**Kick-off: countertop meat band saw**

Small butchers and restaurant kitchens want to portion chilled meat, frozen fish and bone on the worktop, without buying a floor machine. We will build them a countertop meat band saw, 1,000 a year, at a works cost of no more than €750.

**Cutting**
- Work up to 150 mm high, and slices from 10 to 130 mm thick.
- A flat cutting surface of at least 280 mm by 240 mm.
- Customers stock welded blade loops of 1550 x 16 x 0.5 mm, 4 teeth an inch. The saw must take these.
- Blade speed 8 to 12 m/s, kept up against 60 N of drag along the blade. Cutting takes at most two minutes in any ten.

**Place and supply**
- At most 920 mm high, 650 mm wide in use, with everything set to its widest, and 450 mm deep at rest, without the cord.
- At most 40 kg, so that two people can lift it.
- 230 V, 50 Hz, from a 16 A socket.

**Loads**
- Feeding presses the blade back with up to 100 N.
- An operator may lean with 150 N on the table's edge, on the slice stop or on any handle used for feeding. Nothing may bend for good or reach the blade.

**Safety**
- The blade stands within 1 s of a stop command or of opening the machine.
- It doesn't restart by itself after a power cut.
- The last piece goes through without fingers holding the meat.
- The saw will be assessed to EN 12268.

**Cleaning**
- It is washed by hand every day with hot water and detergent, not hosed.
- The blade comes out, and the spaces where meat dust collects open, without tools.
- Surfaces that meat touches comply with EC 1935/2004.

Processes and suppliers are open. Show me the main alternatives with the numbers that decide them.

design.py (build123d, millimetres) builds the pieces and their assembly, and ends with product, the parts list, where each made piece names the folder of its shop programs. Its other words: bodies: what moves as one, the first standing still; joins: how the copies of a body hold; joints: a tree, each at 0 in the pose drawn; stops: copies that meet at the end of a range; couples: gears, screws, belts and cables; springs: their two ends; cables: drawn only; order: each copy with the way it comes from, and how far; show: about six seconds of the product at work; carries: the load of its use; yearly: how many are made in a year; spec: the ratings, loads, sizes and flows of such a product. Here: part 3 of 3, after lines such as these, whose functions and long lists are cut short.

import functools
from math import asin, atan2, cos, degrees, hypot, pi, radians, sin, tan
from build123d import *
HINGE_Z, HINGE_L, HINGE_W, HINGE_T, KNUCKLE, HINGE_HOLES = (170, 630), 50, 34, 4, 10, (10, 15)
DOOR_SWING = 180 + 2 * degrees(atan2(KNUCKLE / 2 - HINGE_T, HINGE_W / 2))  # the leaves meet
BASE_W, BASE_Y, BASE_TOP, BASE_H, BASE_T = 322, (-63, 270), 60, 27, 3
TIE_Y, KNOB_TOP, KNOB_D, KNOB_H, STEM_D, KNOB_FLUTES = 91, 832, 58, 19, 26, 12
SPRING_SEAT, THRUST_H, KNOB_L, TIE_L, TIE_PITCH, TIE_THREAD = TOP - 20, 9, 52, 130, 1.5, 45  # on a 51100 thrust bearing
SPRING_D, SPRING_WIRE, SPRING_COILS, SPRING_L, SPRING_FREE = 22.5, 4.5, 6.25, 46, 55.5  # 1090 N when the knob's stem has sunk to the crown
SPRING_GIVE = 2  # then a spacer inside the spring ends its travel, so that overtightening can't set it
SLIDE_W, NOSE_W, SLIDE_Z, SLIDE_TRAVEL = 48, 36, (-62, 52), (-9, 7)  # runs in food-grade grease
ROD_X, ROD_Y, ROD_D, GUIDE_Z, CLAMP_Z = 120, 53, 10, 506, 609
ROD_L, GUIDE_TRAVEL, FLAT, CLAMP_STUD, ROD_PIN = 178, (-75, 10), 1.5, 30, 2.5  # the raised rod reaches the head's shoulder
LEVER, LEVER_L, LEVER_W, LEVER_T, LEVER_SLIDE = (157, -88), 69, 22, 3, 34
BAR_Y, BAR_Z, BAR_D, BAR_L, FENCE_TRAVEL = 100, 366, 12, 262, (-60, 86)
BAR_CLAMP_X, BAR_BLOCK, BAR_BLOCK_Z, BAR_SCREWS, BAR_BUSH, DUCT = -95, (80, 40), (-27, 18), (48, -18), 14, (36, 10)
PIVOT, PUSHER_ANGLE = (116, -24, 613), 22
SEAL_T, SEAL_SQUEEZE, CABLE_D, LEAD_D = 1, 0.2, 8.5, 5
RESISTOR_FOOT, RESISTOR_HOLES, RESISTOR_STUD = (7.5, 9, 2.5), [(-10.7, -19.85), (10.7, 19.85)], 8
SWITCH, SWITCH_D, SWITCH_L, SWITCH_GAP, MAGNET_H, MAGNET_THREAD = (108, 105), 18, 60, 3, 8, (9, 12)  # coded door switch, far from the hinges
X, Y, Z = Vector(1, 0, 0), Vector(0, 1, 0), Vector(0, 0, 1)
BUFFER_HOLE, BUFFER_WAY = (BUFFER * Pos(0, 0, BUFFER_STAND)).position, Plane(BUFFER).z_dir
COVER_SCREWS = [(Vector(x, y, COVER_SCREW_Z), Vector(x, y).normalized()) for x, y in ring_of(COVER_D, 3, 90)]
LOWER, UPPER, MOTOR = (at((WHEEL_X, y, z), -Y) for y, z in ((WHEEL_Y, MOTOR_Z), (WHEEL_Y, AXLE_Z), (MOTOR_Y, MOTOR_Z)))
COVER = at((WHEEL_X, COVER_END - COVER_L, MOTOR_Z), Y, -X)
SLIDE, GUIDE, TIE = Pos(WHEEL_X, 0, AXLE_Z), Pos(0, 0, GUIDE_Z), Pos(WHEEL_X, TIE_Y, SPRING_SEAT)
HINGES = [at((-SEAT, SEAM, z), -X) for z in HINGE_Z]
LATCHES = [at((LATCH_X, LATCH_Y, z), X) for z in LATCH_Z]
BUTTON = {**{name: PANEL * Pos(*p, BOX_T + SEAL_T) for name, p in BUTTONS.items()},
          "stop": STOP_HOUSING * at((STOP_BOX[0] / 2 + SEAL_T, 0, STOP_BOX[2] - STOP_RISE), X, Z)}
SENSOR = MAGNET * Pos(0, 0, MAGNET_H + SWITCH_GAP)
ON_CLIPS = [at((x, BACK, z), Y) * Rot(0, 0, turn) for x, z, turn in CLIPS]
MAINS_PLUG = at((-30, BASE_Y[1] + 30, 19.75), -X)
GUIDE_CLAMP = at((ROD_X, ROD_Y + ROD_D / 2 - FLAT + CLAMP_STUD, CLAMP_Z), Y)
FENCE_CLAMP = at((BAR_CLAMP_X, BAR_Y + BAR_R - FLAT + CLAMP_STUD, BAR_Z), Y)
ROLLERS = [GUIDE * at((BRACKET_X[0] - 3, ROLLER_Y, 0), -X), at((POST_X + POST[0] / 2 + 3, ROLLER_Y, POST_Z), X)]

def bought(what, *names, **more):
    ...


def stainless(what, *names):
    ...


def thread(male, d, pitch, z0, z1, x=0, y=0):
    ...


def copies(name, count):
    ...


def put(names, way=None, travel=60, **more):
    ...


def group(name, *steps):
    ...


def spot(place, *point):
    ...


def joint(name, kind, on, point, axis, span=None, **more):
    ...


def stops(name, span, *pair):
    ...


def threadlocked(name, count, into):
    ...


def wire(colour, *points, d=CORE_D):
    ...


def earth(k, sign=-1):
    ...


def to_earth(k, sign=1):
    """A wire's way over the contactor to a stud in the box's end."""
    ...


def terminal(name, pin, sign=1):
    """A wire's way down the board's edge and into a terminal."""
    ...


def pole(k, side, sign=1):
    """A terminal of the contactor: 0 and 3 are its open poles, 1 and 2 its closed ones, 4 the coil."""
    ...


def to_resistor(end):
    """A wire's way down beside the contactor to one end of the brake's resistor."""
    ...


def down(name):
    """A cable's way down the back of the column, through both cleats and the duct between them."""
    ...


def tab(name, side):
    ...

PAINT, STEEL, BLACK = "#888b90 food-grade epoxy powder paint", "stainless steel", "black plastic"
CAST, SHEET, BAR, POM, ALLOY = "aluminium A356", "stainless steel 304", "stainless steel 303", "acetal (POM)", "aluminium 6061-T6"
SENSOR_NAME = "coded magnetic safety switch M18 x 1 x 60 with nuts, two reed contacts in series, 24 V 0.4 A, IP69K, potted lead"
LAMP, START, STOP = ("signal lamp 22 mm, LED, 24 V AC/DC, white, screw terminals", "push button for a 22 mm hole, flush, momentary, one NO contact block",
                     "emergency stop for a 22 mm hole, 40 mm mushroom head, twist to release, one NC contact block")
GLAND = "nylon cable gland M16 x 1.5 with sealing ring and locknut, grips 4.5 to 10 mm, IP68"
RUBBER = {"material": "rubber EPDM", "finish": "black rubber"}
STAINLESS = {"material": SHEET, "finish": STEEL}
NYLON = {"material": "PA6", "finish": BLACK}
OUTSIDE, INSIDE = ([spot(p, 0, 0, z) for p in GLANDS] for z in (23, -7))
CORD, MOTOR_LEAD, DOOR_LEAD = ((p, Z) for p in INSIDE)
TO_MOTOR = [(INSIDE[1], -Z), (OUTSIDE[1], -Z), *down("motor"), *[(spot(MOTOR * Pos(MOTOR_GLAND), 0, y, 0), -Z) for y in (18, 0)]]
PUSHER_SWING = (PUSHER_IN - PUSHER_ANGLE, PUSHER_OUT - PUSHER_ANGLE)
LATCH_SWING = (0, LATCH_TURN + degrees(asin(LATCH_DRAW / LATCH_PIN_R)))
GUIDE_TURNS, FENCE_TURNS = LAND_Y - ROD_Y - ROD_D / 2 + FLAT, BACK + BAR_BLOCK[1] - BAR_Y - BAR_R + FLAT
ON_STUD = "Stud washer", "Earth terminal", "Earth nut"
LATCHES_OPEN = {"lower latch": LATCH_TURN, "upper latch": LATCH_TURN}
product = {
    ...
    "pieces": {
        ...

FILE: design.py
        **bought("flanged plain bush 12 x 14 x 12, flange 20, plastic", "Fence bush", material="PA6", finish="dark grey plastic"),
        **bought("bore circlip DIN 472 40 x 1.75, groove 42.5 x 1.85", "Circlip", material="spring steel", finish="blackened steel", flexible=True),
        **bought("machine foot 48 x 57 with a lobed rim, hard rubber, M8 bush", "Foot", material="rubber NBR", finish="black rubber", threads=[thread(False, 8, 1.25, 55, 34)]),
        **bought("weld stud M8 x 20, stainless", "Foot stud", **STAINLESS, threads=[thread(True, 8, 1.25, 2, 20)]),
        **bought("weld stud M5 x 8, stainless", "Keeper stud", **STAINLESS, threads=[thread(True, 5, 0.8, 2, 8)]),
        **bought("weld stud M4 x 10, stainless", "Contactor stud", **STAINLESS, threads=[thread(True, 4, 0.7, 2, 10)]),
        **bought("flange nut M5, smooth, DIN 6923, stainless", "Keeper nut", **STAINLESS, threads=[thread(False, 5, 0.8, 0, 5)]),
        **bought("weld stud M6 x 12, stainless", "Lever stud", "Earth stud", **STAINLESS, threads=[thread(True, 6, 1, 2, 12)]),
        **bought("weld stud M6 x 16, stainless", "Box stud", **STAINLESS, threads=[thread(True, 6, 1, 2, 16)]),

        **bought("weld stud M3 x 16, stainless", "Board stud", **STAINLESS, threads=[thread(True, 3, 0.5, 2, 16)]),
        **bought("weld stud M3 x 8, without flange, stainless", "Resistor stud", **STAINLESS, threads=[thread(True, 3, 0.5, 1, RESISTOR_STUD)]),
        **stainless("cast stainless hinge 50 x 34 x 4, two countersunk M4 screws a leaf", "Hinge fixed leaf", "Hinge door leaf"),
        **bought("shoulder screw 6 x 16, M5, ISO 7379, stainless", "Latch screw", **STAINLESS, threads=[thread(True, 5, 0.8, 0, -9.5)]),
        **bought("fluted knob 36, M6 x 30 stainless stud", "Clamp knob", material=SHEET, finish=BLACK, grams=20, threads=[thread(True, 6, 1, 0, -CLAMP_STUD)]),
        **bought("thumb knob 18, M5 x 25 stainless stud", "Thumb knob", material=SHEET, finish=BLACK, grams=7, threads=[thread(True, 5, 0.8, 0, -25)]),
        **bought("thumb nut 16, M6 brass bush", "Thumb nut", **NYLON, threads=[thread(False, 6, 1, 0, 13)]),
        **bought("thumb nut 20, M6 brass bush", "Bracket nut", **NYLON, threads=[thread(False, 6, 1, 0, 16)]),
        **stainless("stainless spacer 8 x 5.2 x 3", "Roller spacer"), **stainless("stainless spacer 8 x 5.2 x 29", "Fork sleeve"),
        **stainless("stainless spacer 8 x 6.2 x 20", "Guide bush"), **stainless("stainless spacer 8 x 4.3 x 3.5", "Panel spacer"), **bought("INSERT M5x9", "Insert"),
        **stainless("ISO4017 M8x16", "Base bolt"), **stainless("ISO4017 M8x20", "Table bolt"),
        **stainless(f"ISO4017 M10x{TIE_L}", "Tension screw"), **stainless("ISO4762 M6x20", "Grip bolt"),
        **stainless("ISO4762 M6x16", "Motor screw", "Wheel screw"), **stainless("ISO4017 M6x55", "Bracket screw"),
        **stainless("ISO4762 M4x35", "Scraper screw"), **stainless("ISO4762 M5x16", "Roller screw"),
        **stainless("ISO7380 M4x8", "Cover screw", "Clip screw"), **stainless("ISO10642 M4x12", "Hinge screw", "Door screw"), **stainless("ISO7380 M4x10", "Panel screw"),
        **stainless("ISO7380 M5x12", "Retainer screw"), **stainless("ISO7380 M5x16", "Fork screw", "Post screw"), **stainless("ISO7380 M5x40", "Fork bolt"),
        **stainless("ISO7380 M6x12", "Earth screw"), **stainless("ISO7380 M4x12", "Magnet screw", "Shoe screw"), **stainless("ISO7380 M4x20", "Cleat screw"),
        **bought("stainless blind rivet 4 x 8, dome, grip 2.5 to 4.5", "Plate rivet", **STAINLESS, set=True), **stainless("ISO7380 M5x20", "Block screw"),
        **stainless("ISO4026 M6x30", "Tracking screw"), **stainless("ISO4026 M4x20", "Peg screw"), **stainless("slotted spring pin 6 x 40, ISO 8752", "Tilt pin"),
        **stainless("slotted spring pin 5 x 20, ISO 8752", "Latch pin"), **stainless("slotted spring pin 4 x 20, ISO 8752", "Axle pin"),
        **stainless("slotted spring pin 4 x 30, ISO 8752", "Fence pin"), **stainless("slotted spring pin 2.5 x 14, ISO 8752", "Guide pin"),
        **stainless("slotted spring pin 4 x 8, ISO 8752", "Fork pin"), **stainless("ISO7089 M5", "Fork washer"),
        **stainless("ISO4032 M6", "Lock nut"), **stainless("ISO10511 M3", "Board nut", "Resistor nut"), **stainless("ISO10511 M4", "Contactor nut"),
        **stainless("ISO7040 M5", "Fork nut"), **stainless("ISO7040 M6", "Earth nut", "Box nut"),
        **stainless("DIN1587 M5", "Dome nut"), **stainless("DIN1587 M6", "Guide nut"),
        **stainless("ISO7089 M4", "Scraper washer"), **stainless("ISO7089 M6", "Box washer"), **stainless("ISO7089 M8", "Stud washer"),
        **stainless("spring lock washer M6, DIN 7980, square section, 6.1 x 9.9 x 1.6", "Grip washer", "Earth washer"),
        **stainless("serrated lock washer DIN 6798 A 4.3 x 8 x 0.5", "Cover washer"),  # bites through the paint to earth the cover
        **stainless("ISO7089 M10", "Spring washer"), **stainless(f"stainless spacer 13 x 10.5 x {SPRING_L - SPRING_GIVE}", "Spring spacer"), **bought("NYLON M6", "Nylon washer"),
        **bought("wave spring 12 x 6.4, free 1.5, 40 N at 0.7", "Wave spring", material="stainless spring steel 301", finish=STEEL, flexible=True),
        **bought("round spacer M3 x 8, bore 3.2, outside 6, nylon", "Board spacer", material="PA6", finish="white plastic"),
        **bought(GLAND, "Cable gland", "Lead gland", **NYLON, threads=[thread(True, 16, 1.5, 1, -7)]), **bought(GLAND, "Gland seal", **RUBBER),
        **bought(GLAND, "Gland nut", **NYLON, threads=[thread(False, 16, 1.5, 0, 5)]),
        **bought("EPDM sealing washer 28 x 22 x 1.2", "Button seal", **RUBBER), **bought("nylon P-clip 5 mm, 10 wide, M4, black", "Lead clip", **NYLON),
        **bought(SENSOR_NAME, "Door switch", **NYLON, threads=[thread(True, SWITCH_D, 1, 0, SWITCH_L)]),
        **bought(SENSOR_NAME, "Switch nut", **NYLON, threads=[thread(False, SWITCH_D, 1, 0, 4)]),
        **bought("coded actuator 20 x 8 for that switch, sealed", "Door magnet", **NYLON),
        **bought(LAMP, "Power lamp", material="PC", finish="white plastic", threads=[thread(True, 22, 1.5, 0, -27)]),
        **bought(START, "Start button", **NYLON, threads=[thread(True, 22, 1.5, -1, -14)]), **bought(START, "Start cap", material="PC", finish="green plastic"),
        **bought(STOP, "Stop button", **NYLON, threads=[thread(True, 22, 1.5, -0.5, -13)]), **bought(STOP, "Stop head", material="PA6", finish="red plastic"),
        **bought(START, "Start contacts", **NYLON), **bought(STOP, "Stop contacts", **NYLON),
        **bought("ring nut M22 x 1.5", "Button nut", **NYLON, threads=[thread(False, 22, 1.5, 0, 5)]),
        **bought("mini contactor 45 x 58 x 57, 2 NO + 2 NC main poles, 20 A, 1.1 kW at 230 V, coil 24 V DC 3 W", "Contactor", **NYLON, grams=225),
        **bought("aluminium-housed wirewound resistor HS50, 4.7 ohm, 50 W, 25 times that for 1 s", "Brake resistor", material="aluminium", finish="aluminium", grams=32),
        **bought("crimp ring terminal M6, 1.5-2.5 mm2", "Earth terminal", material="copper", finish="tin"),
        **bought("self-adhesive EPDM foam tape 10 x 5", "Panel gasket", material="foam", finish="black rubber"),
        **bought("encapsulated power supply module, 230 V AC to 24 V DC, 15 W", "Power module", **NYLON, grams=59),
        **bought("mains plug CEE 7/7, 16 A, on a cord 3 x 1.5 mm2", "Mains plug", material="PVC", finish=BLACK, grams=260),
    },
    "bodies": {
        "frame": ["Body-1"],
        "drive": ["Motor shaft-1", "Lower wheel-1", "End washer-1", "Wheel screw-1"],
        "tension knob": ["Tension knob-1", "Tension screw-1", "Spring washer-1", "Spring spacer-1", "Thrust shaft washer-1"],
        "tension": ["Slide-1", "Wheel holder-1", "Axle-1", "Axle pin-1", "Tilt pin-1", "Tracking screw-1", "Lock nut-1",
                    *copies("Bearing inner ring", 2), "Inner spacer-1", "End washer-2", "Wheel screw-2"],
        "upper wheel": ["Upper wheel-1", *copies("Bearing outer ring", 2), "Outer spacer-1", "Circlip-1"],
        "guide": ["Guide rod-1", "Guide pin-1", "Guide bracket-1", "Support block-1", "Guide nut-1", "Roller spacer-1", "Roller inner ring-1", "Roller screw-1",
                  "Guide bush-1", *copies("Insert", 2), "Guide block-1", "Side peg-1", "Peg screw-1", "Guard-1", "Thumb knob-1"],
        "roller": ["Roller outer ring-1"], "lower roller": ["Roller outer ring-2"],
        "guide clamp": ["Clamp knob-1"], "fence clamp": ["Clamp knob-2"], "fence": ["Fence-1", "Fence rib-1", "Fence rod-1"],
        "door": ["Door-1", *copies("Hinge door leaf", 2), *copies("Door screw", 4), *copies("Latch pin", 2), "Pusher fork-1", *copies("Fork screw", 2),
                 *copies("Fork nut", 2), "Pivot sleeve-1", "Fork sleeve-1", *copies("Fork bolt", 2), *copies("Dome nut", 2), *copies("Pivot washer", 2),
                 *copies("Fork pin", 2), "Fork washer-1", "Buffer pad-1", "Buffer stud-1", "Door magnet-1", "Magnet screw-1"],
        "pusher": ["Pusher arm-1", "Pusher plate-1", "Grip-1", "Grip washer-1", "Grip bolt-1", "Plate rivet-1", "Pusher shoe-1", *copies("Shoe screw", 2)],
        "lower latch": ["Door knob-1"], "upper latch": ["Door knob-2"],
        "start": ["Start cap-1"], "stop": ["Stop head-1"],
    },
    "joins": [
        # stud welds
        *[[stud, "Base-1", "weld"] for stud in copies("Foot stud", 4)], *[[stud, "Table-1", "weld"] for stud in ("Keeper stud-1", "Lever stud-1")],
        *[[stud, "Control box-1", "weld"] for stud in (*copies("Box stud", 3), *copies("Board stud", 4), *copies("Contactor stud", 2), *copies("Resistor stud", 2))],
        *[[stud, "Box end-1", "weld"] for stud in copies("Earth stud", 3)], ["Earth stud-4", "Gland plate-1", "weld"], ["Earth stud-5", "Control panel-1", "weld"],
        # TIG seams, watertight round the box
        *[[end, other, "weld"] for end in ("Box end-1", "Gland plate-1") for other in ("Control box-1", "Box rim-1")], ["Box rim-1", "Control box-1", "weld"],
        *[[end, other, "weld"] for end in copies("Housing end", 2) for other in ("Stop housing-1", "Control panel-1")], ["Stop housing-1", "Control panel-1", "weld"],
        ["Fence rib-1", "Fence-1", "weld"], ["Fence rod-1", "Fence rib-1", "weld"],
        # laser seams, made in a clamping jig: all round the carrier, along its slit and round the foot of the plug's recess, so that the lap is shut
        # on every side; the weldment is then pressed flat within 0.5, pickled and polished
        ["Table carrier-1", "Table-1", "weld"], *[[ear, "Table carrier-1", "weld"] for ear in copies("Table ear", 2)],
        ["Wheel screw-1", "Motor shaft-1", "glue"], ["Wheel screw-2", "Axle-1", "glue"], ["Keeper nut-1", "Keeper stud-1", "glue"], ["Magnet screw-1", "Door-1", "glue"],
        ["Guide nut-1", "Guide rod-1", "glue"], ["Roller screw-1", "Insert-2", "glue"], *threadlocked("Motor screw", 4, "Motor-1"),
        *threadlocked("Dome nut", 2, "Fork bolt-{}"), *threadlocked("Door screw", 4, "Door-1"), ["Buffer stud-1", "Door-1", "glue"],
        *threadlocked("Post screw", 2, "Roller post-1"), ["Roller screw-2", "Roller post-1", "glue"], *threadlocked("Block screw", 2, "Rod block-1"),
        *[join for name, count in (("Base bolt", 4), ("Table bolt", 2), ("Bracket screw", 2), ("Retainer screw", 4),
                                       ("Scraper screw", 4), ("Hinge screw", 4), ("Latch screw", 2), ("Clip screw", 2), ("Cleat screw", 4))
          for join in threadlocked(name, count, "Body-1")],
        *[[insert, "Support block-1", "press"] for insert in copies("Insert", 2)],  # knurled and set hot
        ["Axle pin-1", "Wheel holder-1", "press"], ["Axle pin-1", "Axle-1", "press"], ["Tilt pin-1", "Slide-1", "press"], ["Guide pin-1", "Guide rod-1", "press"],
        *[[piece, "Fence bracket-1", "press"] for piece in ("Fence pin-1", *copies("Fence bush", 2))],
        *[[ring, "Upper wheel-1", "press"] for ring in copies("Bearing outer ring", 2)], *[[pin, "Door-1", "press"] for pin in copies("Latch pin", 2)],
        *[[pin, piece, "press"] for pin in copies("Fork pin", 2) for piece in ("Pusher fork-1", "Door-1")],
        ["Tension knob-1", "Tension screw-1", "overmould"], ["Table plug-1", "Table carrier-1", "rests"],
        ["Buffer pad-1", "Buffer stud-1", "glue"],  # bonded by its maker
        ["Panel gasket-1", "Control panel-1", "glue"], ["Power module-1", "Control board-1", "solder"],
    ],
    "joints": [
        joint("drive", "hinge", "frame", spot(LOWER), Y),
        # with the blade slack the spring is free and the knob stands 9.5 mm higher; it sinks as the blade tightens, which is left out
        joint("tension knob", "hinge", "frame", spot(TIE), -Z, [360 * v / TIE_PITCH for v in SLIDE_TRAVEL]),
        joint("tension", "slide", "frame", spot(SLIDE, 0, TIE_Y, 0), Z, SLIDE_TRAVEL),
        joint("upper wheel", "hinge", "tension", spot(UPPER), Y),
        joint("guide clamp", "screw", "frame", spot(GUIDE_CLAMP), Y, (0, 360 * GUIDE_TURNS), pitch=1, comes_out=True),
        joint("guide", "slide", "frame", (ROD_X, ROD_Y, CLAMP_Z), Z, GUIDE_TRAVEL, after={"guide clamp": 180}, holds_by=["Clamp knob-1", "Guide rod-1"]),
        joint("roller", "hinge", "guide", spot(ROLLERS[0]), X), joint("lower roller", "hinge", "frame", spot(ROLLERS[1]), X),
        joint("fence clamp", "screw", "frame", spot(FENCE_CLAMP), Y, (0, 360 * FENCE_TURNS), pitch=1, comes_out=True),
        joint("fence", "slide", "frame", (BAR_CLAMP_X, BAR_Y, BAR_Z), X, FENCE_TRAVEL, after={"fence clamp": 180}, holds_by=["Clamp knob-2", "Fence rod-1"]),
        *[joint(name, "hinge", "frame", spot(LATCHES[k]), -X, LATCH_SWING, holds_by=[f"Wave spring-{k + 1}", f"Door knob-{k + 1}"]) for k, name in enumerate(LATCHES_OPEN)],
        joint("door", "hinge", "frame", spot(HINGES[0], 0, 0, KNUCKLE / 2), -Z, (0, DOOR_SWING), after=LATCHES_OPEN),
        joint("pusher", "hinge", "door", PIVOT, -X, PUSHER_SWING, holds_by="posed"),  # let go, it falls back and hangs in front of the teeth
        joint("start", "slide", "frame", spot(BUTTON["start"]), X, (0, 4)),
        joint("stop", "slide", "frame", spot(BUTTON["stop"]), Y, (0, 5)),  # stays in until its head is twisted
    ],
    "stops": [
        *stops("tension", SLIDE_TRAVEL, "Slide-1", "Retainer-1"), *stops("guide", GUIDE_TRAVEL, "Guide rod-1", "Clamp knob-1"),
        *stops("fence", FENCE_TRAVEL[:1], "Fence rib-1", "Fence bush-2"), *stops("fence", FENCE_TRAVEL[1:], "Fence rod-1", "Fence pin-1"),
        *stops("door", [0], "Door-1", "Body-1"), *stops("door", [DOOR_SWING], "Hinge door leaf-1", "Hinge fixed leaf-1"),
        *stops("pusher", PUSHER_SWING[:1], "Pusher arm-1", "Buffer pad-1"), *stops("pusher", PUSHER_SWING[1:], "Pusher arm-1", "Fork sleeve-1"),
        *stops("lower latch", LATCH_SWING, "Door knob-1", "Latch pin-1"), *stops("upper latch", LATCH_SWING, "Door knob-2", "Latch pin-2"),
    ],
    "couples": [
        {"follows": "upper wheel", "drive": "drive", "between": ["Upper wheel-1", "Lower wheel-1"], "belt": "Blade-1"},
        {"follows": "tension", "drive": "tension knob", "ratio": TIE_PITCH / 360, "between": ["Slide-1", "Tension screw-1"]},
    ],
    "springs": [{"copy": "Tension spring-1", "from": ["frame", spot(TIE, 0, 0, THRUST_H)], "to": ["tension knob", spot(TIE, 0, 0, THRUST_H + SPRING_L)]}],

    "cables": [
        wire("black", (INSIDE[0], -Z), (OUTSIDE[0], -Z), *down("cord"), ((-125, 170, 200), -Z), ((-141, BASE_Y[1] + 22, BASE_TOP + 5), -Z),
             (spot(MAINS_PLUG, 0, 0, 62), X), d=CABLE_D),  # most of its 2 m is left out
        wire("brown", CORD, *terminal("mains", 0)), wire("blue", CORD, *terminal("mains", 1)), wire("green", CORD, *to_earth(0)),
        # the contactor's open poles feed the motor from both lines, and its closed poles brake it through the resistor, whose soldered ends are sleeved
        *[wire(colour, *terminal("power", k, -1), pole(k, -1)) for k, colour in enumerate(("brown", "black", "blue"))],
        *[wire("blue", pole(2, side, -1), pole(3, side)) for side in (-1, 1)], *[wire("brown", pole(k, 1, -1), *to_resistor(2 * k - 1)) for k in (0, 1)],
        *[wire("red", *terminal("coil", pin, -1), pole(4, 2 * pin - 1), d=1.5) for pin in (0, 1)],
        # five cores to the motor's terminal box: supply, earth, and the thermal cut-out, which lies in the hold circuit
        wire("black", *TO_MOTOR, d=CABLE_D), wire("green", *to_earth(1, -1), *TO_MOTOR),
        wire("brown", MOTOR_LEAD, pole(0, 1)), wire("blue", MOTOR_LEAD, pole(3, 1)),
        *[wire("white", MOTOR_LEAD, *terminal("heat", pin), d=1.5) for pin in (0, 1)],
        *[wire("red", tab(name, 2 * pin - 1), *terminal(name, pin), d=1.5) for name in BUTTON for pin in (0, 1)],
        # the door switch's lead stays outside the wheel chambers
        wire("grey", (INSIDE[2], -Z), (OUTSIDE[2], -Z), *down("door"), (spot(ON_CLIPS[0], 0, 0, 3.7), -Z), (spot(ON_CLIPS[1], 0, 0, 3.7), X),
             (spot(SENSOR, -22, 0, SWITCH_L + 18), X), (spot(SENSOR, 0, 0, SWITCH_L), -Y), d=LEAD_D),
        *[wire("red", DOOR_LEAD, *terminal("door", pin), d=1.5) for pin in (0, 1)],
        wire("green", *to_earth(2, -1), earth(4)), wire("green", earth(3, 1), earth(5)),
    ],
    "order": [
        put("Base-1"), put(copies("Foot stud", 4), -Z), put(copies("Foot", 4), -Z), put("Body-1", Z), put(copies("Base bolt", 4), -Z),

        put("Door switch-1", Y, 80), put("Switch nut-1", -Y, 80), put("Switch nut-2", Y), put(copies("Lead clip", 2), Y), put(copies("Clip screw", 2), Y),
        group("motor", put(["Motor-1", "Motor shaft-1"]), put("Motor cover-1", Y, 120),
              *[put(f"Cover {name}-{k + 1}", spot(COVER, *out) - spot(COVER)) for k, (_, out) in enumerate(COVER_SCREWS) for name in ("washer", "screw")]),
        put("@motor", Y), put(copies("Motor screw", 4), -Y, 80),
        put("Lower wheel-1", -Y, 80), put("End washer-1", -Y), put("Wheel screw-1", -Y),
        group("board", put("Control board-1"), put("Power module-1", -X)),
        group("end", put("Box end-1"), put(copies("Earth stud", 3), -Z)),
        group("box", put("Control box-1"), put([*copies("Board stud", 4), *copies("Contactor stud", 2), *copies("Resistor stud", 2)], -X, 100),
              put(copies("Box stud", 3), -Y), put("Brake resistor-1", -X, 100), put(copies("Resistor nut", 2), -X, 100),
              put("Gland plate-1", -Z), put("Earth stud-4", -Z), put("@end", Z), put("Box rim-1", -X),
              put(copies("Gland seal", 3), -Z), put([*copies("Cable gland", 2), "Lead gland-1"], -Z), put(copies("Gland nut", 3), path=[Z * 6, -X * 60]),
              *[put(copies(name, 3), path=[-Z * 15, -X * 70]) for name in ON_STUD], *[put(f"{name}-4", -Z) for name in ON_STUD], put(copies("Board spacer", 4), -X, 100),
              put("@board", path=[-X * 10, Z * 15, -X * 80]), put(copies("Board nut", 4), -X, 15), put("Contactor-1", -X, 100), put(copies("Contactor nut", 2), -X, 100)),
        put("@box", Y), put(copies("Box washer", 3), -Y, 80), put(copies("Box nut", 3), -Y, 80),
        put("Earth terminal-6", Y, 20), put("Earth washer-1", Y, 20), put("Earth screw-1", Y, 20), put(copies("Cable cleat", 2), Y), put(copies("Cleat screw", 4), Y),
        group("housing", put("Stop housing-1"), put("Housing end-1", -Z), put("Housing end-2", Z)),
        group("panel", put("Control panel-1"), put("@housing", -X), *[put(f"{name}-5", X) for name in ("Earth stud", *ON_STUD)], put("Panel gasket-1", X),
              put(copies("Button seal", 2), -X), put("Button seal-3", -Y),
              put("Power lamp-1", -X), put(["Start button-1", "Start cap-1"], -X), put(["Stop button-1", "Stop head-1"], -Y),
              put(copies("Button nut", 2), X), put("Button nut-3", path=[Y * 12, X * 80]), put("Start contacts-1", X), put("Stop contacts-1", path=[Y * 2, X * 80]),
              put(copies("Panel screw", 6), -X), put(copies("Panel spacer", 6), X)),
        put("@panel", -X),
        group("holder", put("Wheel holder-1"), put("Axle-1", -Y), put("Axle pin-1", X), put("Tracking screw-1", -Y), put("Lock nut-1", -Y)),
        group("slide", put("Slide-1"), put("@holder", -Y), put("Tilt pin-1", X)),
        put("@slide", -Y, 100), put("Retainer-1", -Y, 80), put(copies("Retainer screw", 4), -Y, 80),
        put(["Thrust housing washer-1", "Thrust shaft washer-1"], Z), put("Tension spring-1", Z), put("Spring spacer-1", Z), put("Spring washer-1", Z),
        group("knob", put("Tension screw-1"), put("Tension knob-1", Z)), put("@knob", Z, 160),
        group("wheel", put("Upper wheel-1"), put(["Bearing outer ring-2", "Bearing inner ring-2"], Y), put(["Outer spacer-1", "Inner spacer-1"], Y),
              put(["Bearing outer ring-1", "Bearing inner ring-1"], Y), put("Circlip-1", Y)),
        put("@wheel", -Y, 80), put("End washer-2", -Y), put("Wheel screw-2", -Y),
        put(copies("Scraper", 2), -Y, 80), put(copies("Scraper washer", 4), -Y, 80), put(copies("Scraper screw", 4), -Y, 80),
        group("post", put("Roller post-1"), put("Roller spacer-2", X), put(["Roller inner ring-2", "Roller outer ring-2"], X), put("Roller screw-2", X)),
        put("@post", -Y, 80), put(copies("Post screw", 2), Y), put(copies("Bracket screw", 2), -Y, 80),
        put("Rod block-1", -Y, 80), put(copies("Block screw", 2), Y),
        group("support", put("Support block-1"), put("Insert-1", -Y), put("Insert-2", -X), put("Guide bush-1", Z)),
        group("guide", put("Guide bracket-1"), put("@support", Y), put("Guide rod-1", Z), put("Guide nut-1", -Z),
              put("Roller spacer-1", -X), put(["Roller inner ring-1", "Roller outer ring-1"], -X), put("Roller screw-1", -X)),
        put("@guide", path=[-Z * 125, X * 60]), put("Guide pin-1", -Y, 80), put("Clamp knob-1", Y),
        group("table", put("Table-1"), put("Table carrier-1", -Z), put(copies("Table ear", 2), -Z), put(["Keeper stud-1", "Lever stud-1"], -Z), put("Keeper nut-1", -Z)),
        put("@table", path=[Z * 12, Y * 300]), put(copies("Table bolt", 2), Y),
        put("Blade-1", -Y, 200), put("Table plug-1", path=[Z * 12, Y * 40]), put("Stop lever-1", path=[X * LEVER_SLIDE, -Z * 30]), put("Thumb nut-1", -Z),
        put("Guard-1", path=[-Y * 2, -Z * 90, -Y * 60]),
        group("jaws", put("Guide block-1"), put("Side peg-1", -X), put("Peg screw-1", -Y)),
        put("@jaws", -Y), put("Thumb knob-1", -Y),
        group("bracket", put("Fence bracket-1"), put("Fence bush-1", -X), put("Fence bush-2", X)),
        group("fence", put("Fence-1"), put("Fence rib-1", -X), put("Fence rod-1", -X), put("@bracket", -X, 220), put("Fence pin-1", Z), put("Clamp knob-2", Y)),
        put("@fence", Y, 220), put(copies("Bracket nut", 2), Y),
        group("arm", put("Pusher arm-1"), put("Pusher plate-1", X), put("Plate rivet-1", X), put("Grip washer-1", -X), put("Grip bolt-1", -X), put("Grip-1", X),
              put("Pusher shoe-1", -X), put(copies("Shoe screw", 2), X)),
        group("door", put("Door-1"), put(copies("Latch pin", 2), X), put("Pusher fork-1", -Y), put(copies("Fork screw", 2), -Y), put(copies("Fork nut", 2), Y),
              put(copies("Fork pin", 2), -Y), put(["Buffer stud-1", "Buffer pad-1"], -BUFFER_WAY), put("Fork sleeve-1", -Y), put("@arm", -Y),
              put(copies("Pivot washer", 2), -Y), put("Pivot sleeve-1", X), put(copies("Fork bolt", 2), -X), put("Fork washer-1", X), put(copies("Dome nut", 2), X),
              put("Door magnet-1", Y), put("Magnet screw-1", Y)),
        put("@door", -Y, 150), put(["Hinge fixed leaf-1", "Hinge door leaf-1"], -X), put(["Hinge fixed leaf-2", "Hinge door leaf-2"], -X),
        put(copies("Hinge screw", 4), -X), put(copies("Door screw", 4), -X),
        put(copies("Nylon washer", 2), X), put(copies("Wave spring", 2), X), put(copies("Door knob", 2), X), put(copies("Latch screw", 2), X), put("Mains plug-1", Z),
    ],
    "show": [
        {"move": {"guide clamp": 180, "fence clamp": 180}, "seconds": 0.3}, {"move": {"guide": -45, "fence": 60}, "seconds": 0.8},
        {"move": {"guide clamp": 0, "fence clamp": 0, "start": 4}, "seconds": 0.3}, {"move": {"start": 0, "drive": 360, "pusher": 30}, "seconds": 0.6, "steady": True},
        {"move": {"drive": 1440, "pusher": PUSHER_SWING[0]}, "seconds": 1.8, "steady": True}, {"move": {"stop": 5, "pusher": -PUSHER_ANGLE}, "seconds": 0.5},
        {"move": LATCHES_OPEN, "seconds": 0.5}, {"move": {"door": 110}, "seconds": 1.2},
    ],
    "carries": [{"on": ["Table-1"], "newtons": 150}],
    "spec": {"size": [None, None, KNOB_TOP], "grams": 32000, "volts": 230, "watts": 900, "loads": [  # watts drawn from the mains
        {"joint": "drive", "newton_metres": 8}, {"joint": "pusher", "newtons": 150},
        {"on": "Fence-1", "newtons": 150, "way": -X}, {"on": "Roller outer ring-1", "newtons": 100, "way": Y}]},
}
